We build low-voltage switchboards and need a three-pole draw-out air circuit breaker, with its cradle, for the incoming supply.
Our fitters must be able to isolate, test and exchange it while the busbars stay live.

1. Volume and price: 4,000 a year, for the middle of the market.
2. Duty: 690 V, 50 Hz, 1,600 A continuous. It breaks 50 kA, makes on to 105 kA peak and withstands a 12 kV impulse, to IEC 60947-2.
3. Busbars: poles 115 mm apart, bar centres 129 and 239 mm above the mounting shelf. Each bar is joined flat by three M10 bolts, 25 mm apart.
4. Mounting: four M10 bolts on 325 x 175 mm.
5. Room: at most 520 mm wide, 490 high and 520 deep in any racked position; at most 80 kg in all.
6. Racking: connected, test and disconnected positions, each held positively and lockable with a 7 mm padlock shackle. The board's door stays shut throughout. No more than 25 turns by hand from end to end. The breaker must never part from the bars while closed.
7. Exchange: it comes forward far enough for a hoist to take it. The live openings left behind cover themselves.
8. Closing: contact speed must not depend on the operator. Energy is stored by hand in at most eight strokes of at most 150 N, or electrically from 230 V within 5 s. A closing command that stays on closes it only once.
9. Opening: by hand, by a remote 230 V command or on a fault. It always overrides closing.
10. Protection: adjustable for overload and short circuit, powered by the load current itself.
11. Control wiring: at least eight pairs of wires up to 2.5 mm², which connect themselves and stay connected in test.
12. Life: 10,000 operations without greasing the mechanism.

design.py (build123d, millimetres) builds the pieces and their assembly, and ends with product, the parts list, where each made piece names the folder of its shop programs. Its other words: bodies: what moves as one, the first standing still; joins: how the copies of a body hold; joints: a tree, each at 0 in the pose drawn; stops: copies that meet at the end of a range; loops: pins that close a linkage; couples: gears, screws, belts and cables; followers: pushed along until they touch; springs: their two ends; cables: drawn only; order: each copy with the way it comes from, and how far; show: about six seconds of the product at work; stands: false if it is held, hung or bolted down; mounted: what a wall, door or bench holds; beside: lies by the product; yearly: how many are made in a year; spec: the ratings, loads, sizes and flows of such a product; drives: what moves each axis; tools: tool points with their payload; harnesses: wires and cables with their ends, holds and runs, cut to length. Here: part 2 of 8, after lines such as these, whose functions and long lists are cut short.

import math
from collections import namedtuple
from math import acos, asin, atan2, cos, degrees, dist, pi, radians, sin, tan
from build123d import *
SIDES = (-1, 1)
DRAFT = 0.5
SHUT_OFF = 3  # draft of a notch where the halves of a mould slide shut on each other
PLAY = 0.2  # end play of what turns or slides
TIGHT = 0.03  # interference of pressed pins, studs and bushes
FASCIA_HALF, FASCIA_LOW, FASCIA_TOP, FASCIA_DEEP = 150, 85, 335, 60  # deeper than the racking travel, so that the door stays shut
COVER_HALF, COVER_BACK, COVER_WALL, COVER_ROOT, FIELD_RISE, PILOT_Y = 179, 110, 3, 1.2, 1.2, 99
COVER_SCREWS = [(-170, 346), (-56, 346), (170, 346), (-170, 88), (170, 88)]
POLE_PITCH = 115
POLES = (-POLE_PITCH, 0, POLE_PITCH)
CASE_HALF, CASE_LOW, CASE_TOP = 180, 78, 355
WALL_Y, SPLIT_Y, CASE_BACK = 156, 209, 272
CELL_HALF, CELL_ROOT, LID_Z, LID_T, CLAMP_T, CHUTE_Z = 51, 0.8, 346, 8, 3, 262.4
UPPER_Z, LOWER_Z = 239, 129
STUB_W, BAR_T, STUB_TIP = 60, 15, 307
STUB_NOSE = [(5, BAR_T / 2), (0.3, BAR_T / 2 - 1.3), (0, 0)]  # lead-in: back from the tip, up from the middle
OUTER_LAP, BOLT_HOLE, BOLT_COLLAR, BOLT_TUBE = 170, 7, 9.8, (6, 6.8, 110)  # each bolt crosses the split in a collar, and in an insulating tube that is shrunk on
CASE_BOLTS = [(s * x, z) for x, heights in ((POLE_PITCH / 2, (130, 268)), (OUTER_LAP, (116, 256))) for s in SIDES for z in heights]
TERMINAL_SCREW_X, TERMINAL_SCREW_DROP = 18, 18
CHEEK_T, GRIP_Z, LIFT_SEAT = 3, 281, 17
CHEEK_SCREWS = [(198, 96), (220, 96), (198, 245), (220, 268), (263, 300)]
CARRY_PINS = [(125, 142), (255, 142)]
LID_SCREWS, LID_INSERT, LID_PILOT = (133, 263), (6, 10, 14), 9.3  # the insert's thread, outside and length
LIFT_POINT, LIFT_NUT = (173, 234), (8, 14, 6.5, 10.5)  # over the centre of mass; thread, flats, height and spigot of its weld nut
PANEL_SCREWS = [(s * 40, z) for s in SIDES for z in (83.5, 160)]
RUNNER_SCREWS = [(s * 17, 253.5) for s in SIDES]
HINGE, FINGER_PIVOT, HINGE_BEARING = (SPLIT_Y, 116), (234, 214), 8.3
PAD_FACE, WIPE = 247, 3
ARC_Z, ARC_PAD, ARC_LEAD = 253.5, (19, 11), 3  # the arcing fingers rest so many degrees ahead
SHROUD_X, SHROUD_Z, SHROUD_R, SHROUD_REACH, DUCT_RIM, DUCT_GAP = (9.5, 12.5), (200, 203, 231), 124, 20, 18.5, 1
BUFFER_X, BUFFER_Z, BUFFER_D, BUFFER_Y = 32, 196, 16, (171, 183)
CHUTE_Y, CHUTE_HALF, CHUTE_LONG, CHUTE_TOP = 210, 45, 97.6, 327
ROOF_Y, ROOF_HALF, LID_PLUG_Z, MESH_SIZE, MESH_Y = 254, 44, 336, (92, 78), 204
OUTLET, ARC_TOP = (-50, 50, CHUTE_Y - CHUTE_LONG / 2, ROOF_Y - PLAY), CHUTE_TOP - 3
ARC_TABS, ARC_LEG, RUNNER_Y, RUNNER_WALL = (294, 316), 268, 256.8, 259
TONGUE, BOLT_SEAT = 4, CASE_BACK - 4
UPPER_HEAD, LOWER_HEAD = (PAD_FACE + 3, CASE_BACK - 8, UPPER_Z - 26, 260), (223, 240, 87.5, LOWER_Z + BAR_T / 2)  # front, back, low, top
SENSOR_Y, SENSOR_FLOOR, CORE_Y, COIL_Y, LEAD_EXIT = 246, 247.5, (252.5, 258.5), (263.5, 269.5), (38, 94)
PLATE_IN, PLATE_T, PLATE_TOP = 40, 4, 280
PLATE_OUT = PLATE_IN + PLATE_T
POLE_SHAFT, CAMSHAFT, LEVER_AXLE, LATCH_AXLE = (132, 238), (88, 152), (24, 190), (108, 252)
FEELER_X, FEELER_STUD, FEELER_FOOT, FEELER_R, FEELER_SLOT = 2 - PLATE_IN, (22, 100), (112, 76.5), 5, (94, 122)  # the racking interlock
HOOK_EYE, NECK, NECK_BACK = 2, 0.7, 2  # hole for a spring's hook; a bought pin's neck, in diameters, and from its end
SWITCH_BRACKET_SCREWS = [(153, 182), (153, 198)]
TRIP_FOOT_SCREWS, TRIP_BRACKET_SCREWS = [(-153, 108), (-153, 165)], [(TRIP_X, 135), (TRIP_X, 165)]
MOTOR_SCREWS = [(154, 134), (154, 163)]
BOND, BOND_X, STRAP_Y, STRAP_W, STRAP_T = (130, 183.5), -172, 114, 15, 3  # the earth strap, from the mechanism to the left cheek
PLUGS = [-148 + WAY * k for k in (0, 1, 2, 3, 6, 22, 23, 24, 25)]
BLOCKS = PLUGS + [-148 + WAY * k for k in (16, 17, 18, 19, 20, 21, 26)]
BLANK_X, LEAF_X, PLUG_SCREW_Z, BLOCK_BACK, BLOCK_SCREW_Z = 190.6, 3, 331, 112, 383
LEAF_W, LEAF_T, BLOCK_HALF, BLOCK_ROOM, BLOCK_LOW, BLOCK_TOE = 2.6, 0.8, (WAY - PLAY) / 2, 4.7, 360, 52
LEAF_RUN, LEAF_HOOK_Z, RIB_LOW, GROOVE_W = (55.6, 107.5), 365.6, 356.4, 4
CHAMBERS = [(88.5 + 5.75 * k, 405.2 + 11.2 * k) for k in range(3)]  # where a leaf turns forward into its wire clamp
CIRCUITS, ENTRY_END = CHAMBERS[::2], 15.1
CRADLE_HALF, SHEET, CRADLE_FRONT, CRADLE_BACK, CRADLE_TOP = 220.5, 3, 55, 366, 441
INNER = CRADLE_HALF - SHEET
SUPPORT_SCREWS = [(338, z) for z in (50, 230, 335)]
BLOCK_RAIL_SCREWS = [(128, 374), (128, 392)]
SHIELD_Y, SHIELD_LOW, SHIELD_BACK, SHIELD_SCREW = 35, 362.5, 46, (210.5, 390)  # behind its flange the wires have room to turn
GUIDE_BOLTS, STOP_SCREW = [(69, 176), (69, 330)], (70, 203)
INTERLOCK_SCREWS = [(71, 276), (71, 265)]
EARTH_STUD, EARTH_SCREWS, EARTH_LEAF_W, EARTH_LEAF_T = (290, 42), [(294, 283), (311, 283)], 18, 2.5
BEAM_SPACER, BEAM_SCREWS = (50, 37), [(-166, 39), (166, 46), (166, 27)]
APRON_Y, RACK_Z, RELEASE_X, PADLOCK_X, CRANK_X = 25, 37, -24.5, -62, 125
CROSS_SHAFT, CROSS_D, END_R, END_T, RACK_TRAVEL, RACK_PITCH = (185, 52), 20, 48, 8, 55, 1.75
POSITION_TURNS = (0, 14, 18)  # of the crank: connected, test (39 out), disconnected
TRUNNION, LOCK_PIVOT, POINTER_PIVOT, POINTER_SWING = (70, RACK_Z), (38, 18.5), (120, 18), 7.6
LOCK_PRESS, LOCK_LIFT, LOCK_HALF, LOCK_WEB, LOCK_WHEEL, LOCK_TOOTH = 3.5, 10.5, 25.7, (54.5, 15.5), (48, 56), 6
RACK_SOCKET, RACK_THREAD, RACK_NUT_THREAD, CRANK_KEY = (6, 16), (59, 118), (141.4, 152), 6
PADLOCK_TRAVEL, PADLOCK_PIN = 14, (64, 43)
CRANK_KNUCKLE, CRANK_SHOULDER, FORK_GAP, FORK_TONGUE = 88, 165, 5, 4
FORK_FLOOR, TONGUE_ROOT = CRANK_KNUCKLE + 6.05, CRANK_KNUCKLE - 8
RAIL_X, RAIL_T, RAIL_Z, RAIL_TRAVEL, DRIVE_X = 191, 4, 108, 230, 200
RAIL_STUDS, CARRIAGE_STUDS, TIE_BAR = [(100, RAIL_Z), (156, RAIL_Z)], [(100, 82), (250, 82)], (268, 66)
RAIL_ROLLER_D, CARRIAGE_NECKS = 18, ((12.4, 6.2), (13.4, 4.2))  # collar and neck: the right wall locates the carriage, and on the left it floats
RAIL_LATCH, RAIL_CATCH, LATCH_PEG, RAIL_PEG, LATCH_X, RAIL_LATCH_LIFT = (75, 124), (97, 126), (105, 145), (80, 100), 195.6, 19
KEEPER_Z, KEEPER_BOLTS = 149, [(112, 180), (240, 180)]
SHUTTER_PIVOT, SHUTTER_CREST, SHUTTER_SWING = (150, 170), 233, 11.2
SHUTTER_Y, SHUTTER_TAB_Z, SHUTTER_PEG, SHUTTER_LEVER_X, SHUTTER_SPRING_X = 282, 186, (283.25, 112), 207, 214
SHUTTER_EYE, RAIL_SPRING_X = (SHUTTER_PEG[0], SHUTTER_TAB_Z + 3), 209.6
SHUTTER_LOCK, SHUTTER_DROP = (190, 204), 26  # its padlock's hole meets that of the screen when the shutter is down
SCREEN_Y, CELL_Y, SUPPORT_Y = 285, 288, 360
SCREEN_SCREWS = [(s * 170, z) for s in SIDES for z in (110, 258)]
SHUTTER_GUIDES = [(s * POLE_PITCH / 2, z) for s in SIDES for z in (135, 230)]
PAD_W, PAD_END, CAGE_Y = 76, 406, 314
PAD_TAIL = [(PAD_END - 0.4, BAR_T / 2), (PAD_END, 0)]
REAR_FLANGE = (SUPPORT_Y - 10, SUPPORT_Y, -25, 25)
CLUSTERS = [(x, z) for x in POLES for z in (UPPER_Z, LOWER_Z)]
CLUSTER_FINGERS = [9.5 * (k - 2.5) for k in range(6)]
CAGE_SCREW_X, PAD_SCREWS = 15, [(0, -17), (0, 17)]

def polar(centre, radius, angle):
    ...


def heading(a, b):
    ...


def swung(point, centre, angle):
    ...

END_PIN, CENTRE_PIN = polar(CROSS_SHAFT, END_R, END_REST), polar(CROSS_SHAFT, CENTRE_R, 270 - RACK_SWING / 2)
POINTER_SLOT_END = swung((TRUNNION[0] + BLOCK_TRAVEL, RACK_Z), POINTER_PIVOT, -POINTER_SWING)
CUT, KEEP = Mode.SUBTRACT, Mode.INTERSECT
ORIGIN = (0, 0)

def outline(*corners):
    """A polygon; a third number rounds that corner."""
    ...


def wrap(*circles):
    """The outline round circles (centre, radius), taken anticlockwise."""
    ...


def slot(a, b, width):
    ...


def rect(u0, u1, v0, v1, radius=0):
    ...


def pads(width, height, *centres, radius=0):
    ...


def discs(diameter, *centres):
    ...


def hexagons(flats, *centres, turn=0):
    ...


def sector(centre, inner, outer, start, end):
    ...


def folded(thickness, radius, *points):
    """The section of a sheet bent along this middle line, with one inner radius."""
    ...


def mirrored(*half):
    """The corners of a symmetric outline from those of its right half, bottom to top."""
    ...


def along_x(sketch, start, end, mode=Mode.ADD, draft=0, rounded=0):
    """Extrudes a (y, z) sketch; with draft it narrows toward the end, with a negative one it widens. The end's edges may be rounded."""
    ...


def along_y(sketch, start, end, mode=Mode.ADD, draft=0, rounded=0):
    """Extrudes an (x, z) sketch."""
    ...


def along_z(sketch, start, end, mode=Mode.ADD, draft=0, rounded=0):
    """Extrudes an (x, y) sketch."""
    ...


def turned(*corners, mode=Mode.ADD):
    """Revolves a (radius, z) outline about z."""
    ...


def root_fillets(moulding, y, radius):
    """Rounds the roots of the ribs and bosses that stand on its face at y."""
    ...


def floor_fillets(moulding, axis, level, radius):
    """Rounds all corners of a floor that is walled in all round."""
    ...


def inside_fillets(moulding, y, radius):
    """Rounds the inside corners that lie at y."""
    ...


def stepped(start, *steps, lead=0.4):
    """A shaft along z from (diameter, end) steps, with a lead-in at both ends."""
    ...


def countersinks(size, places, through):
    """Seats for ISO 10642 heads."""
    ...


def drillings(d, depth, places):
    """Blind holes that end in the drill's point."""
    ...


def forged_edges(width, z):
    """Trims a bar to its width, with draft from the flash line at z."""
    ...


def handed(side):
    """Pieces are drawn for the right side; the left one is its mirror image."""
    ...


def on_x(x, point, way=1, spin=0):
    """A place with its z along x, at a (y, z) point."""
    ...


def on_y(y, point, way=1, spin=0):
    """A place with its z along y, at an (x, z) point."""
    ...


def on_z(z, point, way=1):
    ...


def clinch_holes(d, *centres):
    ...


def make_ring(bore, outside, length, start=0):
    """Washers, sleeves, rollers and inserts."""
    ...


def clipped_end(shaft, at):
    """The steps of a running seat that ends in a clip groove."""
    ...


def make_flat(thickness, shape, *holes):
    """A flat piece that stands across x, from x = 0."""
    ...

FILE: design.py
def make_earth_leaf():
    """Presses on the left cheek with 48 N in all three positions, above the hand hold."""
    (_, z), half = EARTH_SCREWS[0], EARTH_LEAF_T / 2
    with BuildPart() as leaf:
        along_z(folded(EARTH_LEAF_T, 5, (half - INNER, 320), (half - INNER, 283), (-CASE_HALF - CHEEK_T - 0.54, 209), (-191.4, 194)),
                z - EARTH_LEAF_W / 2, z + EARTH_LEAF_W / 2)
        along_x(discs(6.6, *EARTH_SCREWS), -INNER, EARTH_LEAF_T - INNER, CUT)
    return leaf.part


def make_racking_screw():
    """Along z, which lies along y in the cradle."""
    (front, floor), (start, end), (nut, tip) = RACK_SOCKET, RACK_THREAD, RACK_NUT_THREAD
    with BuildPart() as screw:
        stepped(front, (15, APRON_Y - 4), (11.95, LOCK_WHEEL[1]), (9.2, start), (12, end), (7.95, nut - 2.5), (6.2, nut), (8, tip), lead=0.8)
        along_y(discs(4, (0, sum(LOCK_WHEEL) / 2)), -7, 7, CUT)
        along_z(hexagons(CRANK_KEY + 0.1), front, floor, CUT)  # takes the crank's hexagon, ISO 2936
        drillings(CRANK_KEY + 0.2, floor - front + 2, [on_z(front, ORIGIN, -1)])
    return screw.part


def make_lock_wheel():
    """Pinned to the racking screw."""
    with BuildPart() as wheel:
        along_z(discs(26), *LOCK_WHEEL)
        along_z([discs(12), *pads(LOCK_TOOTH + 1.2, 7, (0, 13))], *LOCK_WHEEL, CUT)
        along_y(discs(4, (0, sum(LOCK_WHEEL) / 2)), -14, 14, CUT)
    return wheel.part


def make_index_trunnion():
    """Its tip runs on the position lock's comb."""
    with BuildPart() as trunnion:
        stepped(7.5, (8, 22), (3, LOCK_HALF), lead=0.3)
    return trunnion.part


def make_racking_block():
    with BuildPart() as block:
        along_x(pads(22, 22, TRUNNION), -15.8, 15.8)
        along_y(discs(12, (0, RACK_Z)), 50, 90, CUT)
        along_x(discs(8 - TIGHT, TRUNNION), -16, 16, CUT)
    return block.part


def make_racking_link():
    return make_flat(4, slot(TRUNNION, CENTRE_PIN, 16), discs(8.1, TRUNNION, CENTRE_PIN))


def make_cross_shaft():
    with BuildPart() as shaft:
        stepped(-223.5, (15.95, -214.3), (CROSS_D, 215.3), (15.95, 223.5))
    return shaft.part


def make_centre_lever():
    return make_flat(5, wrap((CROSS_SHAFT, 17), (CENTRE_PIN, 9)), discs(CROSS_D + 0.1, CROSS_SHAFT), discs(8, CENTRE_PIN))


def make_end_lever():
    """Its bore is chamfered from both sides, for welds that are dressed flush."""
    with BuildPart() as lever:
        along_x(wrap((CROSS_SHAFT, 18.5), (END_PIN, 11)), 0, END_T)
        along_x(discs(10 - TIGHT, END_PIN), 0, END_T, CUT)
        with Locations(on_x(END_T, CROSS_SHAFT), on_x(0, CROSS_SHAFT, -1)):
            CounterSinkHole(CROSS_D / 2, 12.5, END_T, 90)
    return lever.part


def make_drive_plate():
    """Carries a rail, and the catch for its latch."""
    return make_flat(4, outline((84, 63, 4), (254, 63, 4), (259, 58, 4), (317, 58, 4), (317, 98, 4), (247, 126, 6), (120, 126, 4), (108, 135, 4),
                                (84, 135, 4)),
                     *[slot((y + 0.1, z), (y + RACK_TRAVEL - 0.1, z), 12.1) for y, z in CARRIAGE_STUDS],
                     slot((END_PIN[0], END_PIN[1] - 1), (END_PIN[0], CROSS_SHAFT[1] + END_R + 1), 10.1), discs(10, *RAIL_STUDS, RAIL_CATCH),
                     discs(6.6, TIE_BAR))


def make_bar(d, length, depth=14, thread=6):
    """A round spacer, tapped at both ends."""
    with BuildPart() as bar:
        stepped(0, (d, length))
        along_z(discs(thread), 0, depth, CUT)
        along_z(discs(thread), length, length - depth, CUT)
    return bar.part


def make_rail(side):
    with BuildPart() as rail:
        along_z(folded(RAIL_T, 6, (177, CRADLE_FRONT + 2), (RAIL_X + 2, CRADLE_FRONT + 2), (RAIL_X + 2, 403)), 90, 148)  # the front end is the grip
        along_x([slot((RAIL_STUDS[0][0] + 0.1, RAIL_Z), (RAIL_STUDS[1][0] + RAIL_TRAVEL - 0.1, RAIL_Z), RAIL_ROLLER_D + PLAY),
                 *[slot((y, z + 0.1), (y, z + 20), 12.2) for y, z in CARRY_PINS], discs(10, RAIL_LATCH), discs(4 - TIGHT, RAIL_PEG),
                 slot(*[swung(LATCH_PEG, RAIL_LATCH, lift) for lift in (0.4, RAIL_LATCH_LIFT)], 6.5)], RAIL_X, RAIL_X + RAIL_T, CUT)
        handed(side)
    return rail.part


def make_rail_stud():
    """z = 0 is the drive plate's face."""
    with BuildPart() as stud:
        stepped(-3, (9.9, 0), (22, 4.8), *clipped_end(10, 10.9), lead=0.3)
    return stud.part


def make_rail_roller():
    with BuildPart() as roller:
        stepped(4.9, (RAIL_ROLLER_D, 9.2), (22, 10.8), lead=0.3)
        along_z(discs(10), 4.9, 10.8, CUT)
    return roller.part


def make_rail_catch():
    with BuildPart() as catch:
        stepped(-3, (9.9, 0), (12, 4.6), lead=0.3)
    return catch.part


def make_rail_latch(side):
    """Hooks behind the carriage's catch, in line with its pivot; tempered, it holds 7 kN, and a short circuit gives it 3.9.
    Its peg is free of the keeper only when disconnected."""
    (y, z), face, under = RAIL_LATCH, RAIL_CATCH[0] + 6 + PLAY, RAIL_CATCH[1] + 6.4
    with BuildPart() as latch:
        along_z(folded(4, 6, (213.5, CRADLE_FRONT + 2), (LATCH_X + 2, CRADLE_FRONT + 2), (LATCH_X + 2, 66)), 90, 148)
        along_x(outline((65.5, 90), (67, 90), (67, 108, 3), (y + 10, z - 10, 6), (y + 13, under, 3), (face, under, 2.5), (face, z - 0.5, 0.5),
                        (face + 2, z - 0.5, 1), (115, 134.5, 2), (115, 152, 5), (85, 152, 10), (72, 148, 10), (65.5, 148)), LATCH_X, LATCH_X + 4)
        along_x([discs(10.2, RAIL_LATCH), discs(6 - TIGHT, LATCH_PEG)], LATCH_X, LATCH_X + 4, CUT)
        handed(side)
    return latch.part


def make_keeper():
    """Holds down the breaker's carrying pins and the rail latch's peg."""
    ears = [corner for y, z in KEEPER_BOLTS[::-1] for corner in ((y + 16, 161, 4), (y + 9, z + 9, 6), (y - 9, z + 9, 6), (y - 16, 161, 4))]
    return make_flat(3, outline((56, KEEPER_Z + 2.5, 1), (60, KEEPER_Z, 4), (266, KEEPER_Z, 2), (266, 161, 4), *ears[1:], (56, 161, 2)),
                     clinch_holes(6, *KEEPER_BOLTS))


def make_position_lock():
    """Its tooth blocks the crank where a slot of its comb finds the trunnion: in the three positions. The button swings it down and out, unless the padlock
    slide's pin stands under its nose."""
    (web, low), middle, nose = LOCK_WEB, LOCK_HALF - SHEET / 2, PADLOCK_PIN[1] + 2 + PLAY
    tips = [(TRUNNION[0] + turns * RACK_PITCH, RACK_Z) for turns in POSITION_TURNS]
    comb = [(*swung((y, RACK_Z - 1.5), LOCK_PIVOT, LOCK_LIFT), 0.5) for y in (108, 66)]
    with BuildPart() as lock:
        along_z(folded(SHEET, 3, (-middle, LOCK_PIVOT[0]), (-middle, web), (middle, web), (middle, LOCK_PIVOT[0])), low, 23)
        along_y([*pads(LOCK_TOOTH, 7.6, (0, 23)), *pads(3, 6, (0, low))], web - SHEET / 2, web + SHEET / 2)
        along_x(outline((35, 20), (47, 20), (47, 29, 3), (108, 31, 3), *comb, (62, 36, 3), (42, 36, 2), (42, nose, 1.5), (53, nose, 0.5), (53, nose + 5, 2),
                        (35, nose + 5, 3)), -LOCK_HALF, SHEET - LOCK_HALF)
        for side in SIDES:
            along_x(discs(12, LOCK_PIVOT), side * LOCK_HALF, side * (LOCK_HALF - SHEET))
        along_x([discs(6.1, LOCK_PIVOT), *[slot(tip, swung(tip, LOCK_PIVOT, LOCK_LIFT + 1), 3.8) for tip in tips]], -LOCK_HALF, LOCK_HALF, CUT)
    return lock.part


def make_pointer():
    """The trunnion runs toward its pivot, so that test and disconnected read well apart."""
    with BuildPart() as pointer:
        along_x([slot(TRUNNION, POINTER_SLOT_END, 15), slot(POINTER_PIVOT, POINTER_SLOT_END, 13),
                 outline((13, 41), (66, 33.5), (68, 42), (16, 47), (13, 47))], 23, 25)
        along_z(folded(2, 2, (44, 9), (24, 9), (24, 13)), 41, 47)
        along_y([outline((39, 41), (44, 41), (44, 43.5)), outline((39, 47), (44, 44.5), (44, 47))], 7, 11, CUT)
        along_x([slot(TRUNNION, POINTER_SLOT_END, 8.2), discs(6, POINTER_PIVOT)], 23, 25, CUT)
    return pointer.part


POSITION_WINDOW = (31, 65, 22.5, 50)


def make_racking_panel():
    with BuildPart() as panel:
        along_y(outline(*mirrored((214, 11, 3), (214, 48, 3), (176, 48), (174, 57, 2))), 15, 12)
        along_y(rect(-FASCIA_HALF, FASCIA_HALF, 18, 53.5, 1.5), 12, 0, draft=1)
        root_fillets(panel, 12, 1)
        along_y(rect(2.5 - FASCIA_HALF, FASCIA_HALF - 2.5, 20.5, 51, 1.5), 15, 3, CUT, 1, rounded=0.8)
        along_y(rect(-172, 172, 53.6, 57), 15, 62, draft=DRAFT)  # shelf under the breaker
        fillet(panel.edges().sort_by_distance((0, 15, 53.6))[0], 1.2)
        along_y([rect(s * 190 - 2, s * 190 + 2, 27, 47) for s in SIDES], 15, 60, draft=DRAFT)  # ears for the spacers
        along_y(discs(17, *BEAM_SCREWS), 15, APRON_Y, draft=DRAFT)
        along_y(discs(17, (CRANK_X, RACK_Z)), 3, APRON_Y, draft=DRAFT)
        for face in (3, 15):
            root_fillets(panel, face, 1)
        along_y(discs(11.5, *BEAM_SCREWS), 12, APRON_Y - 3, CUT, DRAFT)
        along_y([discs(5.5, *BEAM_SCREWS), discs(17, (0, RACK_Z)), discs(10.4, (RELEASE_X, RACK_Z)),
                 discs(4.5, (-112.5, 47.5)), rect(*POSITION_WINDOW), *pads(4.6, 20.6, (PADLOCK_X, RACK_Z))], 0, APRON_Y, CUT)
        along_y([rect(-76.3, -75.3, 18, 53.5), rect(89.5, 91.5, 21, 51), rect(-36, -13, 22, 51, 1),
                 *[sector((x, 35), 9.5, 10.5, a, a + 180) for x in (-130, -95) for a in (0, 180)]], 0, 0.6, CUT)  # seams and key lock blanks
        along_y(discs(12.4, (CRANK_X, RACK_Z)), 0, APRON_Y, CUT, -DRAFT)
        along_x(wrap((BEAM_SPACER, 3.3), ((70, BEAM_SPACER[1]), 3.6)), -195, 195, CUT)
    return panel.part


def make_position_window():
    left, right, low, top = POSITION_WINDOW
    with BuildPart() as window:
        along_y(rect(left + 0.1, right - 0.1, low + 0.1, top - 0.1), 0.8, 3)
        along_y(rect(left - 2, right + 2, low - 0.6, top - 0.1), 3, 4.2)
        along_y(pads(12, 1, (53, 44), (53, 36.2), (53, 29)), 0.8, 1.1, CUT)  # connected, test, disconnected
    return window.part


def make_release_button():
    """Behind the face it is cored to a cross."""
    with BuildPart() as button:
        turned((0, -3), (4.95, -3, 0.8), (5, 3), (6.5, 3), (6.5, 5), (4.5, 5), (4.3, APRON_Y - LOCK_PRESS), (3, APRON_Y - LOCK_PRESS), (2.88, 35, 2.4),
               (0, 35))
        quarters = [(u, v) for u in SIDES for v in SIDES]
        along_z(pads(6, 6, *[(4.1 * u, 4.1 * v) for u, v in quarters]), 5, 36, CUT, -DRAFT)
        along_z(discs(2, *[(2.15 * u, 2.15 * v) for u, v in quarters]), 5, -0.5, CUT, DRAFT)
    return button.part


def make_padlock_slide(drilled=True):
    with BuildPart() as slide:
        for side in SIDES:
            along_x(rect(-3, 0, RACK_Z - 15, RACK_Z + 14), PADLOCK_X, PADLOCK_X + side * 10, draft=DRAFT)
        along_y(pads(20, 29.2, (PADLOCK_X, RACK_Z - 0.5), radius=1.5), 1, -4, KEEP)
        along_y(pads(4.2, 20.2, (PADLOCK_X, RACK_Z)), -1, PADLOCK_PIN[0] + 6)
        along_x(discs(8.5, (9, RACK_Z)), PADLOCK_X - 3, PADLOCK_X + 3, CUT)  # shackle hole
        if drilled:
            along_x(discs(4 - TIGHT, PADLOCK_PIN), PADLOCK_X - 3, PADLOCK_X + 3, CUT)
    return slide.part


def make_crank_rod():
    """The crank is stored straight and folds at its knuckle, where two wave washers hold it."""
    with BuildPart() as rod:
        stepped(CRANK_KNUCKLE - 5, (12, CRANK_SHOULDER))
        along_z(hexagons(CRANK_KEY), CRANK_SHOULDER, CRANK_SHOULDER + 18)
        along_x(rect(-7, 7, CRANK_KNUCKLE - 6, FORK_FLOOR), -FORK_GAP / 2, FORK_GAP / 2, CUT)
        along_x(discs(4, (0, CRANK_KNUCKLE)), -6, 6, CUT)
    return rod.part


def make_crank_arm():
    with BuildPart() as arm:
        turned((0, -7), (3.6, -7), (4 + TIGHT, -6.6), (4 + TIGHT, 0), (6, 0), (6, CRANK_KNUCKLE + 5.5, 5.5), (0, CRANK_KNUCKLE + 5.5))
        for side in SIDES:
            along_x(rect(-7, 7, TONGUE_ROOT, CRANK_KNUCKLE + 7), side * FORK_TONGUE / 2, side * 7, CUT)
        along_x(discs(4.1, (0, CRANK_KNUCKLE)), -6, 6, CUT)
    return arm.part


def make_crank_knob():
    with BuildPart() as knob:
        turned((0, -10), (12, -10, 3), (12.2, 0), (9.7, 0), (9.5, -7, 0.8), (6.7, -7, 0.6), (6.5, 0), (4, 0), (4, -7, 0.3), (0, -7))
    return knob.part


def make_guide_bar():
    return make_flat(3, rect(60, 79, 162, 340, 3), clinch_holes(6, *GUIDE_BOLTS), clinch_holes(4, STOP_SCREW))


def make_guide_block():
    return make_flat(14.5, rect(56, 80, 162, 190, 2), discs(6.6, GUIDE_BOLTS[0]))


def make_guide_angle():
    """Drawn about the height of its screw, so that it serves both sides."""
    with BuildPart() as angle:
        along_z(folded(2, 2, (216, 57), (199, 57), (199, 79)), -7, 7)
        along_x(discs(4.5, (STOP_SCREW[0], 0)), 197, 201, CUT)
    return angle.part


def make_interlock_bracket():
    with BuildPart() as bracket:
        along_z(folded(2, 2, (197, 57), (INNER - 1, 57), (INNER - 1, 78)), 257, 282)
        along_x(clinch_holes(4, *INTERLOCK_SCREWS), INNER - 2, INNER, CUT)
    return bracket.part


def make_shield():
    x, z = SHIELD_SCREW
    with BuildPart() as shield:
        along_x(folded(1.5, 1.5, (SHIELD_Y + 0.75, SHIELD_LOW), (SHIELD_Y + 0.75, 403.25), (SHIELD_BACK, 403.25)), -223, 223)
        along_y(outline(*mirrored((223, SHIELD_LOW, 10), (223, 405))), 30, 65, KEEP)
        along_y([*[slot((s * x, z), (s * x, z - 9), 5.4) for s in SIDES], discs(10, (-x, z - 9), (x, z - 9))], 30, 40, CUT)  # keyholes
    return shield.part


def make_block_rail():
    with BuildPart() as rail:
        along_z(folded(2.5, 2.5, (1.25 - INNER, 138), (1.25 - INNER, BLOCK_BACK + 1.25), (INNER - 1.25, BLOCK_BACK + 1.25), (INNER - 1.25, 138)), 365,
                401)
        along_x(clinch_holes(5, *BLOCK_RAIL_SCREWS), -INNER, INNER, CUT)
        along_y(discs(3.2, *[(x, BLOCK_SCREW_Z) for x in BLOCKS + [BLANK_X]]), BLOCK_BACK, BLOCK_BACK + 3, CUT)
    return rail.part


BLOCK_OUTLINE = ((BLOCK_TOE, BLOCK_LOW, 1.5), (BLOCK_BACK, BLOCK_LOW), (BLOCK_BACK, CRADLE_TOP, 2), (84, CRADLE_TOP, 3), (64, 402, 3), (64, 369, 1),
                 (BLOCK_TOE, 369, 1.5))
BLOCK_PEGS = [*[peg for y, z in CIRCUITS for peg in ((y + 1.6, 376), (y - 1.6, 396), (y - 13.5, z + 6.8))],  # two stay the leaf, one the clamp
              (LEAF_RUN[0] + 4, LEAF_HOOK_Z - 1.6)]  # and both leaves hook over the last
LEAF_SLOTS = [(y - s * (1.1 - LEAF_T / 2), BLOCK_LOW + 0.8) for y, s in zip(LEAF_RUN, SIDES)]
LEAF_NOTCHES = pads(2.2, 2.6, *LEAF_SLOTS)


def block_shell(open_side):
    """A control block's walls and screw boss; it is open to the left."""
    along_x(outline(*BLOCK_OUTLINE), open_side, BLOCK_HALF, draft=DRAFT)
    along_x(outline((BLOCK_TOE + 1.6, BLOCK_LOW + 1.6, 1), (BLOCK_BACK - 1.6, BLOCK_LOW + 1.6, 1), (BLOCK_BACK - 1.6, CRADLE_TOP - 1.6, 1),
                    (85, CRADLE_TOP - 1.6, 1.4), (65.6, 401.6, 1.4), (65.6, 367.4, 2.6), (BLOCK_TOE + 1.6, 367.4, 1)), open_side, BLOCK_ROOM, CUT, DRAFT,
            rounded=0.7)
    along_x(pads(8, 6, (BLOCK_BACK - 5, BLOCK_SCREW_Z)), BLOCK_ROOM, -3, draft=DRAFT)
    along_x(pads(6, 3.2, (BLOCK_BACK - 4.6, BLOCK_SCREW_Z), radius=0.6), BLOCK_HALF, 2.8, CUT, 1)  # cores the boss from outside
    along_y(discs(2.3, (0, BLOCK_SCREW_Z)), BLOCK_BACK, BLOCK_BACK - 8, CUT)


def wire_entries(z):
    """Two holes that take wires with their insulation, 4 across at most, and over them two slots that release them."""
    return pads(4.3, 4.1, *[(s * 2.65, z + 1.9) for s in SIDES]) + pads(3, 3, *[(s * 2.2, z + 7.2) for s in SIDES])


def make_control_block():
    """Two circuits, each with push-in clamps for two wires of 2.5 mm2."""
    half = LEAF_T / 2
    with BuildPart() as block:
        block_shell(-BLOCK_ROOM)
        for y, z in CIRCUITS:
            along_x([rect(y - 22.5, y - 6.5, z - 1.6, z - half),  # shelf, then roof with the wire stop
                     outline((y - 19.4, z + 4.6), (y - 15.2, z + 4.6), (y - 15.2, z + 9.75), (y - 4.2, z + 9.75), (y - 4.2, z + half),
                             (y - 3, z + half), (y - 3, z + 12), (y - 15.6, z + 12))], BLOCK_ROOM, -BLOCK_ROOM, draft=DRAFT)
        along_x(LEAF_NOTCHES, BLOCK_ROOM, -BLOCK_ROOM, CUT, -SHUT_OFF)
        along_x(discs(2.4, *BLOCK_PEGS), BLOCK_ROOM, -BLOCK_HALF, draft=DRAFT)
        for y, z in CHAMBERS:
            along_y(wire_entries(z), 60, y - ENTRY_END, CUT)
    return block.part


def make_block_lid():
    return make_flat(BLOCK_HALF - BLOCK_ROOM, outline(*BLOCK_OUTLINE), discs(2.3, *BLOCK_PEGS))


def make_blanking_block():
    with BuildPart() as block:
        block_shell(BLOCK_HALF - 26)
    return block.part


def make_control_leaf(x, y, z):
    """One strip is the clamp's current bar and, flat under the block's floor, the track of a sliding contact."""
    (front, back), track = LEAF_RUN, BLOCK_LOW - LEAF_T / 2
    with BuildPart() as leaf:
        along_x(folded(LEAF_T, 2 * LEAF_T, (y - 18, z), (y, z), (y, 373), (back, 366), (back, track), (front, track), (front, LEAF_HOOK_Z),
                       (front + 5.5, LEAF_HOOK_Z)), x - LEAF_W / 2, x + LEAF_W / 2)
        along_z(rect(-4.5, 4.5, y - 18, y - 3), z - LEAF_T / 2, z + LEAF_T / 2)
    return leaf.part


def make_contact_shroud():
    """Three ribs under a control block keep fingers from its leaves."""
    mouth, half = BLOCK_TOE - 2, GROOVE_W / 2
    groove = mirrored((half + 0.6, mouth - 1), (half + 0.6, mouth), (half, mouth + 2), (half, BLOCK_BACK - 2, 1))
    with BuildPart() as shroud:
        along_z(rect(-BLOCK_HALF, BLOCK_HALF, mouth, BLOCK_BACK), BLOCK_LOW, RIB_LOW, draft=DRAFT)
        along_z([outline(*[(s * LEAF_X + u, *rest) for u, *rest in groove]) for s in SIDES], BLOCK_LOW, RIB_LOW, CUT, -DRAFT)
        along_z(pads(1.8, 2.4, *[(0, y) for y, _ in LEAF_SLOTS]), BLOCK_LOW, BLOCK_LOW + 1.5)  # these locate it, between the leaves
    return shroud.part


def make_clamp_spring():
    """Drawn about the corner of its leaf."""
    with BuildPart() as spring:
        along_x(folded(0.3, 1.2, (-4.6, 9.6), (-16.6, 7.65), (-8.3, 0.5)), -4.5, 4.5)
        along_z(rect(-0.5, 0.5, -13, -7), 0, 5, CUT)
    return spring.part


def make_terminal_support(drilled=True):
    with BuildPart() as support:
        along_y(rect(-INNER, INNER, 32, 352), 326, CRADLE_BACK, draft=DRAFT)
        along_y(rect(12 - INNER, INNER - 12, 38, 346, 4), 326, SUPPORT_Y, CUT, DRAFT)
        along_y(pads(90, 74, *CLUSTERS, radius=5), SUPPORT_Y, CELL_Y, draft=DRAFT)
        along_y(pads(2 * INNER - 20, 5, (0, 62), (0, 184), (0, 310)), SUPPORT_Y, 335, draft=DRAFT)  # ribs
        floor_fillets(support, Axis.Y, SUPPORT_Y, 2.5)
        along_y(pads(80, 64, *CLUSTERS, radius=3), CELL_Y, SUPPORT_Y, CUT, DRAFT, rounded=1)
        along_y(discs(13, *SCREEN_SCREWS, *SHUTTER_GUIDES), SUPPORT_Y, CELL_Y, draft=DRAFT)
        fillet(support.edges(Select.LAST).filter_by_position(Axis.Y, SUPPORT_Y - 0.01, SUPPORT_Y + 0.01), 0.9)
        along_y(pads(6, 190, (-POLE_PITCH / 2, 184), (POLE_PITCH / 2, 184), radius=2), CRADLE_BACK, CRADLE_BACK + 14, draft=1)  # barriers between the phases
        root_fillets(support, CRADLE_BACK, 2)
        along_y(discs(3.4, *SCREEN_SCREWS, *SHUTTER_GUIDES), CELL_Y, CELL_Y + 15, CUT)
        along_y(pads(PAD_W + 0.6, BAR_T + 0.6, *CLUSTERS), SUPPORT_Y, CRADLE_BACK, CUT, DRAFT)
        along_y(pads(10, 64, *[(s * (RAIL_X + RAIL_T / 2), 119) for s in SIDES]), SUPPORT_Y, CRADLE_BACK, CUT, DRAFT)  # for the rails' tails
        along_y(discs(6.6, *[(x + u, z + v) for x, z in CLUSTERS for u, v in PAD_SCREWS]), SUPPORT_Y, CRADLE_BACK, CUT)
        if drilled:
            drillings(5, 14, [on_x(s * INNER, p, s) for s in SIDES for p in SUPPORT_SCREWS])
    return support.part


def bar_section(z, front, tail):
    """The side view of a copper bar about its middle z."""
    upper = [(front, BAR_T / 2), *tail]
    return outline(*[(y, z - high) for y, high in upper], *[(y, z + high) for y, high in upper[-2::-1]])


def make_rear_terminal():
    """The pad takes bars or lugs on three M10 bolts."""
    half = BAR_T / 2
    with BuildPart() as terminal:
        along_x([bar_section(0, CAGE_Y + 2, PAD_TAIL), rect(*REAR_FLANGE)], -PAD_W, PAD_W)
        forged_edges(PAD_W, 0)
        along_z(discs(11, *[(25 * k, PAD_END - 12.5) for k in (-1, 0, 1)]), -half, half, CUT)
        along_y(discs(6, *PAD_SCREWS), *REAR_FLANGE[:2], CUT)
        along_y(discs(4, (-CAGE_SCREW_X, 0), (CAGE_SCREW_X, 0)), CAGE_Y, CAGE_Y + 13, CUT)
    return terminal.part


def make_cluster_cage():
    """Two combs space the fingers."""
    comb = [corner for x in CLUSTER_FINGERS for corner in ((x - 2.6, 20.5, 1), (x - 2.6, 12, 0.6), (x + 2.6, 12, 0.6), (x + 2.6, 20.5, 1))][1:-1]
    window = [*comb, (comb[-1][0], 20.5), (27, 22), (27, 27), (-27, 27), (-27, 22), (comb[0][0], 20.5)]
    with BuildPart() as cage:
        along_y(pads(64, 61, radius=3), CAGE_Y, CAGE_Y + 2)
        along_y([*[outline(*[(s * x, s * z, *radius) for x, z, *radius in window]) for s in SIDES],
                 discs(4.5, (-CAGE_SCREW_X, 0), (CAGE_SCREW_X, 0))], CAGE_Y, CAGE_Y + 2, CUT)
    return cage.part


def make_cluster_finger():
    """Bridges stub and rear terminal."""
    with BuildPart() as finger:
        along_x([rect(290, 340, 10, 21, 3), discs(12, (296, BAR_T / 2 + 6), (334, BAR_T / 2 + 6))], -2.5, 2.5)
        along_x(rect(CAGE_Y - 0.1, CAGE_Y + 2.1, 9, 12.6), -2.5, 2.5, CUT)
    return finger.part


def make_cluster_spring():
    """A bowed leaf that snaps under the cage's bar, slit so that it presses each finger."""
    tips = [(296, 21.38), (334, 21.38)]
    with BuildPart() as spring:
        along_x(folded(0.8, 3.2, tips[0], (CAGE_Y - 4.5, 27.3), (CAGE_Y + 1, 26.4), (CAGE_Y + 6.5, 27.3), tips[1]), -26.8, 26.8)
        for x in CLUSTER_FINGERS[:-1]:
            along_x(discs(24, *tips), x + 3.75, x + 5.75, CUT)
    return spring.part


def make_screen():
    with BuildPart() as screen:
        along_y([rect(-180, 180, 88, 284, 4), rect(170, 203, 165, 190, 4)], CELL_Y, SCREEN_Y)  # the ear takes the shutter's padlock
        along_y([*pads(STUB_W + 6, BAR_T + 4, *CLUSTERS, radius=2), discs(4.6, *SCREEN_SCREWS, *SHUTTER_GUIDES),
                 discs(8.5, (SHUTTER_LOCK[0], SHUTTER_LOCK[1] - SHUTTER_DROP))], CELL_Y, SCREEN_Y, CUT)
    return screen.part


def make_shutter():
    with BuildPart() as shutter:
        along_y(outline(*mirrored((160, 108, 3), (160, SHUTTER_TAB_Z, 3), (216.8, SHUTTER_TAB_Z, 1), (216.8, 206, 3), (160, 226, 6), (160, 280, 3))),
                SHUTTER_Y + 2.7, SHUTTER_Y)
        along_y(pads(300, 2.4, (0, 112), (0, 184), (0, 276)), SHUTTER_Y, SHUTTER_Y - 3, draft=1)  # ribs
        root_fillets(shutter, SHUTTER_Y, 0.8)
        along_y([*pads(STUB_W + 6, BAR_T + 6, *CLUSTERS, radius=2), *[slot((x, z - 0.5), (x, z + 27), 8.3) for x, z in SHUTTER_GUIDES],
                 discs(HOOK_EYE, *[(s * SHUTTER_SPRING_X, SHUTTER_EYE[1]) for s in SIDES]), discs(8.5, SHUTTER_LOCK)], SHUTTER_Y, SCREEN_Y, CUT)
    return shutter.part


def make_shutter_guide():
    with BuildPart() as guide:
        turned((2.25, 0), (4, 0), (4, 3.2), (7, 3.2), (7, 4.7), (2.25, 4.7))
    return guide.part


def make_shutter_lever():
    """The breaker's rear carrying pin lifts it between test and connected, so an empty cradle stays shut."""
    (y, z), dwell = SHUTTER_PIVOT, CARRY_PINS[1][1] + 6
    tail = swung((KEEPER_BOLTS[0][0], KEEPER_BOLTS[0][1] - 10.1), SHUTTER_PIVOT, SHUTTER_SWING)
    return make_flat(3, [wrap((SHUTTER_PIVOT, 9), (tail, 4)),
                         outline((y, z - 9), (SHUTTER_CREST - 10, 165.5, 3), (SHUTTER_CREST, dwell, 2), (262, dwell, 4), (292, SHUTTER_TAB_Z - 8, 3),
                                 (292, SHUTTER_TAB_Z, 2), (270, SHUTTER_TAB_Z, 4), (254, 170, 6), (234, 170, 6), (224, z + 9, 6), (y, z + 9))],
                     discs(8, SHUTTER_PIVOT))


FRAME_HALF, FRAME_HIGH, FRAME_DEEP, FRAME_COLLAR, FRAME_WALL, FRAME_OPENING = 185, 388, 13, 20, 3, (306, 323)


def make_door_frame():
    """Goes on the switchboard door, 4 ahead of the racking panel; its collar reaches through the door, round fascia and panel."""
    wide, high = FRAME_OPENING
    middle = (0, FRAME_HIGH / 2)
    holes = [(x, z) for x in (-170, 0, 170) for z in (15, FRAME_HIGH / 2, FRAME_HIGH - 15) if (x, z) != middle]
    with BuildPart() as frame:
        along_y(rect(-FRAME_HALF, FRAME_HALF, 0, FRAME_HIGH, 3), FRAME_DEEP, 0, draft=DRAFT)
        along_y(pads(2 * (FRAME_HALF - FRAME_WALL), FRAME_HIGH - 2 * FRAME_WALL, middle, radius=1.5), FRAME_DEEP, FRAME_WALL, CUT, DRAFT)
        along_y(pads(wide + 5.6, high + 5.6, middle, radius=2), FRAME_WALL, FRAME_COLLAR, draft=DRAFT)
        along_y(discs(9, *holes), FRAME_WALL, FRAME_DEEP, draft=DRAFT)
        fillet(frame.edges().filter_by_position(Axis.Y, FRAME_WALL - 0.01, FRAME_WALL + 0.01), 1)
        along_y(pads(wide + 0.4, high + 0.4, middle, radius=1), 0, FRAME_COLLAR, CUT, DRAFT)
        along_y(discs(4.5, *holes), 0, FRAME_DEEP, CUT, -DRAFT)
    return frame.part


# ---------------------------------------------------------------- case and poles

PARTITIONS = (-POLE_PITCH / 2, POLE_PITCH / 2)
CRESTS = (-159, *PARTITIONS, 159)  # ribbed heads behind the walls of the cells


def case_half(end, floor, drilled):
    """A half of the case from the split to its end, with the three cells, the ducts for the sensors' leads and the lifting ledges."""
    way = 1 if end > SPLIT_Y else -1
    along_y(outline(*mirrored((CASE_HALF, CASE_LOW, 3), (CASE_HALF, 274), (CASE_HALF - 2.5, 277), (CASE_HALF - 2.5, 295), (CASE_HALF, 298),
                              (CASE_HALF, CASE_TOP, 3))), SPLIT_Y, end, draft=DRAFT)
    ledge = 240 if way > 0 else 162
    along_y(pads(16, 42, (-182, 187), (182, 187), radius=2), SPLIT_Y, ledge, draft=DRAFT)
    along_y(pads(11, 32, (-180, 187), (180, 187), radius=2), SPLIT_Y, ledge - way * 5, CUT, DRAFT)
    cell = [(30, 86), (30, 101, 3), (CELL_HALF, 101), *mirrored((CELL_HALF, 109), (37, 109, 1), (37, 123, 1), (CELL_HALF, 123), (CELL_HALF, 250),
            (43, 250, 1), (43, 262, 1), (CELL_HALF, 262), (CELL_HALF, 360)), (-CELL_HALF, 86, 2)]
    along_y([outline(*[(x + u, *rest) for u, *rest in cell]) for x in POLES], SPLIT_Y, floor, CUT, DRAFT)
    along_y([rect(x + 33, x + CELL_HALF, 86, 98, 1.5) for x in POLES], SPLIT_Y, floor, CUT, DRAFT)
    along_y(pads(8, 15, (-CASE_HALF - 1, 314), (CASE_HALF + 1, 314)), end, end - way * 24, CUT, DRAFT)  # notches in the sides
    for x in POLES:
        along_x(discs(HINGE_BEARING, HINGE), x - 45.2, x + 45.2, CUT)  # half bearings of the carrier
    if drilled:
        drillings(3.9, 11, [on_x(s * CASE_HALF, p, s) for s in SIDES for p in CHEEK_SCREWS if (p[0] - SPLIT_Y) * way > 0])


def tongues(play):
    """They lap the split between the phases, in the outer walls and the floor, and round the bolts, and locate the halves."""
    low, top = CASE_LOW + 2.5 - play / 2, LID_Z - 1 + play / 2
    walls = [(x, 4 + play) for x in PARTITIONS] + [(s * OUTER_LAP, 3 + play) for s in SIDES]
    return [rect(-OUTER_LAP, OUTER_LAP, low, low + 3 + play) + [rect(x - wide / 2, x + wide / 2, low, top) for x, wide in walls],
            discs(BOLT_COLLAR + play, *CASE_BOLTS)]

def make_rear_case(drilled=True):
    wall, housing = UPPER_HEAD[1], LOWER_HEAD[1]
    with BuildPart() as case:
        case_half(CASE_BACK, wall, drilled)
        along_y(tongues(0), SPLIT_Y, SPLIT_Y - TONGUE, draft=1)
        along_y([rect(x - 52, x + 52, 84, 164) for x in POLES], wall, housing, draft=DRAFT)  # sensor housings
        along_y([rect(x - 52, x + 52, 272, LID_Z + 1) for x in POLES], wall, RUNNER_WALL, draft=DRAFT)
        for floor, radius in ((wall, 2), (housing, 1), (RUNNER_WALL, CELL_ROOT)):
            inside_fillets(case, floor, radius)
        along_y([rect(x - 47, x + 47, 88, 156, 3) for x in POLES], CASE_BACK, SENSOR_Y, CUT, DRAFT, rounded=2)
        along_y([rect(x - 4, x + 4, low, top, 2) for x, z in CASE_BOLTS[::2] for low, top in ((86, z - 8), (z + 8, 160))], CASE_BACK, SENSOR_Y - 4, CUT, 1)
        along_y(pads(6, 11, *[(x, HINGE[1] - 0.5) for x in PARTITIONS], radius=2), SENSOR_Y - 4, SPLIT_Y + 5, CUT, 1)
        along_y([rect(x - ROOF_HALF, x + ROOF_HALF, ARC_TOP + 1, LID_Z + 1) for x in POLES], RUNNER_WALL, ROOF_Y, draft=1)  # over the runners
        along_y([rect(x - 17, x + 17, CASE_TOP - 8, CASE_TOP - 1) for x in CRESTS], CASE_BACK, CASE_BACK + 6, draft=1)
        along_y([rect(x + u - 2, x + u + 2, 301, CASE_TOP - 1.2) for x in CRESTS for u in (-14.4, -4.8, 4.8, 14.4)], CASE_BACK, CASE_BACK + 11, draft=1)
        along_z([rect(x - 50.7, x + 50.7, 250, CASE_BACK + 0.2) for x in POLES], LID_Z, 360, CUT, -DRAFT)  # seats of the lids
        along_y(pads(STUB_W + 0.5, BAR_T + 0.5, *CLUSTERS), housing, CASE_BACK, CUT, -DRAFT)
        for z, inside, outside in ((UPPER_Z, wall, CASE_BACK), (LOWER_Z, housing, SENSOR_Y)):
            countersinks(6, [on_y(outside, (x + s * TERMINAL_SCREW_X, z - TERMINAL_SCREW_DROP)) for x in POLES for s in SIDES], outside - inside)
        along_y(discs(6, *[(x + LEAD_EXIT[0], LEAD_EXIT[1]) for x in POLES]), housing, SENSOR_Y, CUT, -DRAFT)
        along_y(discs(BOLT_HOLE, *CASE_BOLTS), SPLIT_Y - TONGUE, CASE_BACK, CUT, -DRAFT)
        along_y(discs(12.6, *CASE_BOLTS), BOLT_SEAT, CASE_BACK, CUT, -1)
        along_y(discs(2.3, *[(x + u, v) for x in POLES for u, v in PANEL_SCREWS]), CASE_BACK, CASE_BACK - 10, CUT)
        along_z(discs(LID_PILOT, *[(x, LID_SCREWS[1]) for x in POLES]), LID_Z, LID_Z - LID_INSERT[2] - 1, CUT)
    return case.part


DUCT_HALF, DUCT_MOUTH = SHROUD_X[1] + DUCT_GAP, (186.5, 241)
DUCT_LIPS = [polar(HINGE, radius, 90 + DUCT_RIM) for radius in (SHROUD_Z[0] - HINGE[1] - 1.4, SHROUD_R + DUCT_GAP)]


def duct_block(side_view, half, start, draft):
    with BuildPart(mode=Mode.PRIVATE) as block:
        along_y(pads(2 * half, 80, (0, sum(DUCT_MOUTH) / 2)), start, SPLIT_Y, draft=draft)
        along_x(side_view, -half, half, KEEP)
    return [Pos(x, 0, 0) * block.part for x in POLES]


def duct_walls():
    (floor, roof), (low, top), wall = DUCT_LIPS, DUCT_MOUTH, WALL_Y + 5
    rim = heading(floor, roof)
    return duct_block(outline((wall, low - 2), polar(floor, -3, rim), polar(roof, 3, rim), (wall, top + 1.5)), DUCT_HALF + 3, wall, 1)


def duct_cores():
    """Each duct narrows from its window in the wall to a rim that fits round the carrier's shroud."""
    low, top = DUCT_MOUTH
    return duct_block(outline((WALL_Y, low), *DUCT_LIPS, (WALL_Y, top)), DUCT_HALF + PLAY, WALL_Y, DRAFT)


def make_front_case(drilled=True):
    mounts = MOTOR_SCREWS + SWITCH_BRACKET_SCREWS + TRIP_FOOT_SCREWS
    buffers = [(x + s * BUFFER_X, BUFFER_Z) for x in POLES for s in SIDES]
    with BuildPart() as case:
        case_half(COVER_BACK, WALL_Y + 5, drilled)
        along_y(rect(-174, 174, 84, 343, 2), COVER_BACK, WALL_Y, CUT, DRAFT, rounded=1.2)  # room for the mechanism
        along_y(tongues(0.3), SPLIT_Y, SPLIT_Y - TONGUE - PLAY, CUT, 1)
        along_y([*pads(15, 12, *[(x, 342.5 if z > 200 else z - 1) for x, z in COVER_SCREWS], radius=3),
                 *pads(20, 17, *[(x, LID_Z - 8.5) for x in POLES], radius=2.5), *pads(8, 19, *[(x, PLUG_SCREW_Z + 5) for x in PLUGS], radius=3)], WALL_Y,
                COVER_BACK, draft=DRAFT)  # bosses
        along_z([rect(x - 50.5, x + 50.5, 122, 170) for x in POLES], LID_Z, 360, CUT, -DRAFT)  # seats of the lids
        along_y(pads(7, 11, *[(x, HINGE[1] - 0.5) for x in PARTITIONS], radius=2), WALL_Y, SPLIT_Y - 9, CUT, 1)
        along_y(pads(10, 28, *[(s * 171, GRIP_Z) for s in SIDES], radius=2), WALL_Y, COVER_BACK, draft=DRAFT)
        along_y(pads(16, 16, *[(s * CASE_HALF, GRIP_Z) for s in SIDES], radius=3), COVER_BACK, 192, CUT, DRAFT)  # finger holds over the cheeks
        along_y(pads(10, 32, *[(s * 166, LIFT_POINT[1] + 3) for s in SIDES], radius=2), WALL_Y + 5, LIFT_POINT[0] + 14, draft=1)  # behind the lifting nuts
        along_y(discs(15.4, *CASE_BOLTS[4:]), COVER_BACK, WALL_Y, CUT, DRAFT)
        along_y(discs(16, *CASE_BOLTS[4:]), WALL_Y, WALL_Y - PLATE_T + 1.6, draft=1)
        along_y(discs(11, *mounts), WALL_Y + 5, WALL_Y + 16, draft=1)
        along_y(discs(BUFFER_D + 9, *buffers), WALL_Y + 5, BUFFER_Y[0] + 3, draft=1)
        along_y(discs(BUFFER_D, *buffers), BUFFER_Y[0], BUFFER_Y[0] + 3, CUT, -1)
        along_y(discs(3.9, *mounts), WALL_Y, WALL_Y + 13, CUT)
        add(duct_walls())
        inside_fillets(case, WALL_Y + 5, CELL_ROOT)
        add(duct_cores(), mode=CUT)
        along_y([rect(x + 33.6, x + 43, 86.6, 97.4, 1.5) for x in POLES], WALL_Y, WALL_Y + 5, CUT, 1)  # mouths of the ducts
        along_y(discs(BOLT_HOLE, *CASE_BOLTS), SPLIT_Y, WALL_Y - PLATE_T, CUT, -DRAFT)
        along_y(pads(4, 20, (FEELER_X, CASE_LOW)), COVER_BACK, FEELER_SLOT[1], CUT, 1)  # for the interlock lever
        along_y(discs(10, *COVER_SCREWS), COVER_BACK, PILOT_Y, draft=DRAFT)  # pilots for the cover
        along_y(discs(6.4, *COVER_SCREWS), PILOT_Y, PILOT_Y + 11, CUT)
        along_y(discs(2.3, *[(x, PLUG_SCREW_Z) for x in PLUGS]), COVER_BACK, COVER_BACK + 9, CUT)
        along_z(discs(LID_PILOT, *[(x, LID_SCREWS[0]) for x in POLES]), LID_Z, LID_Z - LID_INSERT[2] - 1, CUT)
        along_x(wrap((POLE_SHAFT, 11.5), ((100, POLE_SHAFT[1]), 12)), -CASE_HALF, CASE_HALF, CUT)
        if drilled:
            along_x(discs(12.5, BOND), -CASE_HALF, -173, CUT)
            drillings(LIFT_SEAT, 8, [on_x(s * CASE_HALF, LIFT_POINT, s) for s in SIDES])
    return case.part


def make_cheek():
    return make_flat(CHEEK_T, outline((66, 80, 4), (270, 80, 4), (270, 306, 4), (242, 306, 6), (118, 258, 12), (66, 180, 10)),
                     rect(161, 241, 165, 209, 2), discs(22 - TIGHT, POLE_SHAFT), discs(5.2, *CHEEK_SCREWS), discs(10, *CARRY_PINS), discs(14, (85, 100)),
                     discs(5, (258, 250), (258, 220), (258, 170), (100, 165)), discs(6.6, BOND), discs(LIFT_NUT[3], LIFT_POINT))


def make_lifting_nut():
    """Welded behind the cheek. It takes an eye bolt M8, DIN 580, while the breaker is hoisted on to its rails or off them."""
    thread, flats, high, spigot = LIFT_NUT
    with BuildPart() as nut:
        along_z(hexagons(flats), 0, high)
        along_z(discs(spigot - 0.1), 0, -0.9)
        along_z(discs(thread), -0.9, high, CUT)
    return nut.part


def make_carrying_pin():
    """The rail lies between its two collars."""
    with BuildPart() as pin:
        stepped(1 - CHEEK_T, (9.9, 0), (18, 7.6), (12, 12.4), (18, 15.4), (12, 27.5))
    return pin.part


def make_earth_strap():
    """45 mm2 of copper carry an earth fault from the mechanism to the cheek."""
    (y, z), ends = BOND, (-PLATE_OUT - STRAP_T / 2, BOND_X + STRAP_T / 2)
    with BuildPart() as strap:
        along_z(folded(STRAP_T, 3, (ends[0], y + 8), (ends[0], STRAP_Y), (ends[1], STRAP_Y), (ends[1], y + 8)), z - STRAP_W / 2, z + STRAP_W / 2)
        along_x(discs(6.6, BOND), -PLATE_OUT, BOND_X, CUT)
    return strap.part


def make_earth_sleeve():
    return make_ring(6.6, 12, CASE_HALF + BOND_X)


def make_terminal(z, head, *more_holes):
    """The head is screwed to the inside of the case."""
    face, back = head[:2]
    with BuildPart() as terminal:
        along_x([bar_section(z, face, [(STUB_TIP - short, high) for short, high in STUB_NOSE]), rect(*head)], -STUB_W, STUB_W)
        forged_edges(STUB_W, z)
        along_y([discs(6, *[(s * TERMINAL_SCREW_X, z - TERMINAL_SCREW_DROP) for s in SIDES]), *more_holes], face, back, CUT)
    return terminal.part


def make_upper_terminal():
    return make_terminal(UPPER_Z, UPPER_HEAD, discs(3, *RUNNER_SCREWS))


def make_lower_terminal():
    return make_terminal(LOWER_Z, LOWER_HEAD)


def make_fixed_pad():
    with BuildPart() as pad:
        along_y(pads(56, 15, (0, UPPER_Z)), PAD_FACE, PAD_FACE + 3)
    return pad.part


def make_arcing_pad():
    with BuildPart() as pad:
        along_y(pads(*ARC_PAD, (0, ARC_Z)), PAD_FACE, PAD_FACE + 3)
    return pad.part


def make_arc_runner():
    """Straddles the arcing pad, flush with it, and leads the arc's rear root up behind the plates."""
    wide, high = ARC_PAD
    with BuildPart() as runner:
        along_x(folded(3, 3, (PAD_FACE + 1.5, 247), (PAD_FACE + 1.5, 268), (RUNNER_Y, 281), (RUNNER_Y, ARC_TOP)), -24, 24)
        along_y(pads(wide + 1, 2 * high + 1, (0, ARC_Z - high / 2), radius=1), PAD_FACE, PAD_FACE + 3, CUT)
        countersinks(3, [on_y(PAD_FACE, p, -1) for p in RUNNER_SCREWS], 3)
    return runner.part


def make_arc_horn():
    """Takes the arc's front root over from the open fingers."""
    with BuildPart() as horn:
        along_y([rect(-CHUTE_HALF, CHUTE_HALF, 286, ARC_TOP, 1), *arc_tabs()], -1, 1)
        along_x(folded(2, 2, (0, 290), (0, 281), (12, 270.5)), -12, 12)
    return horn.part
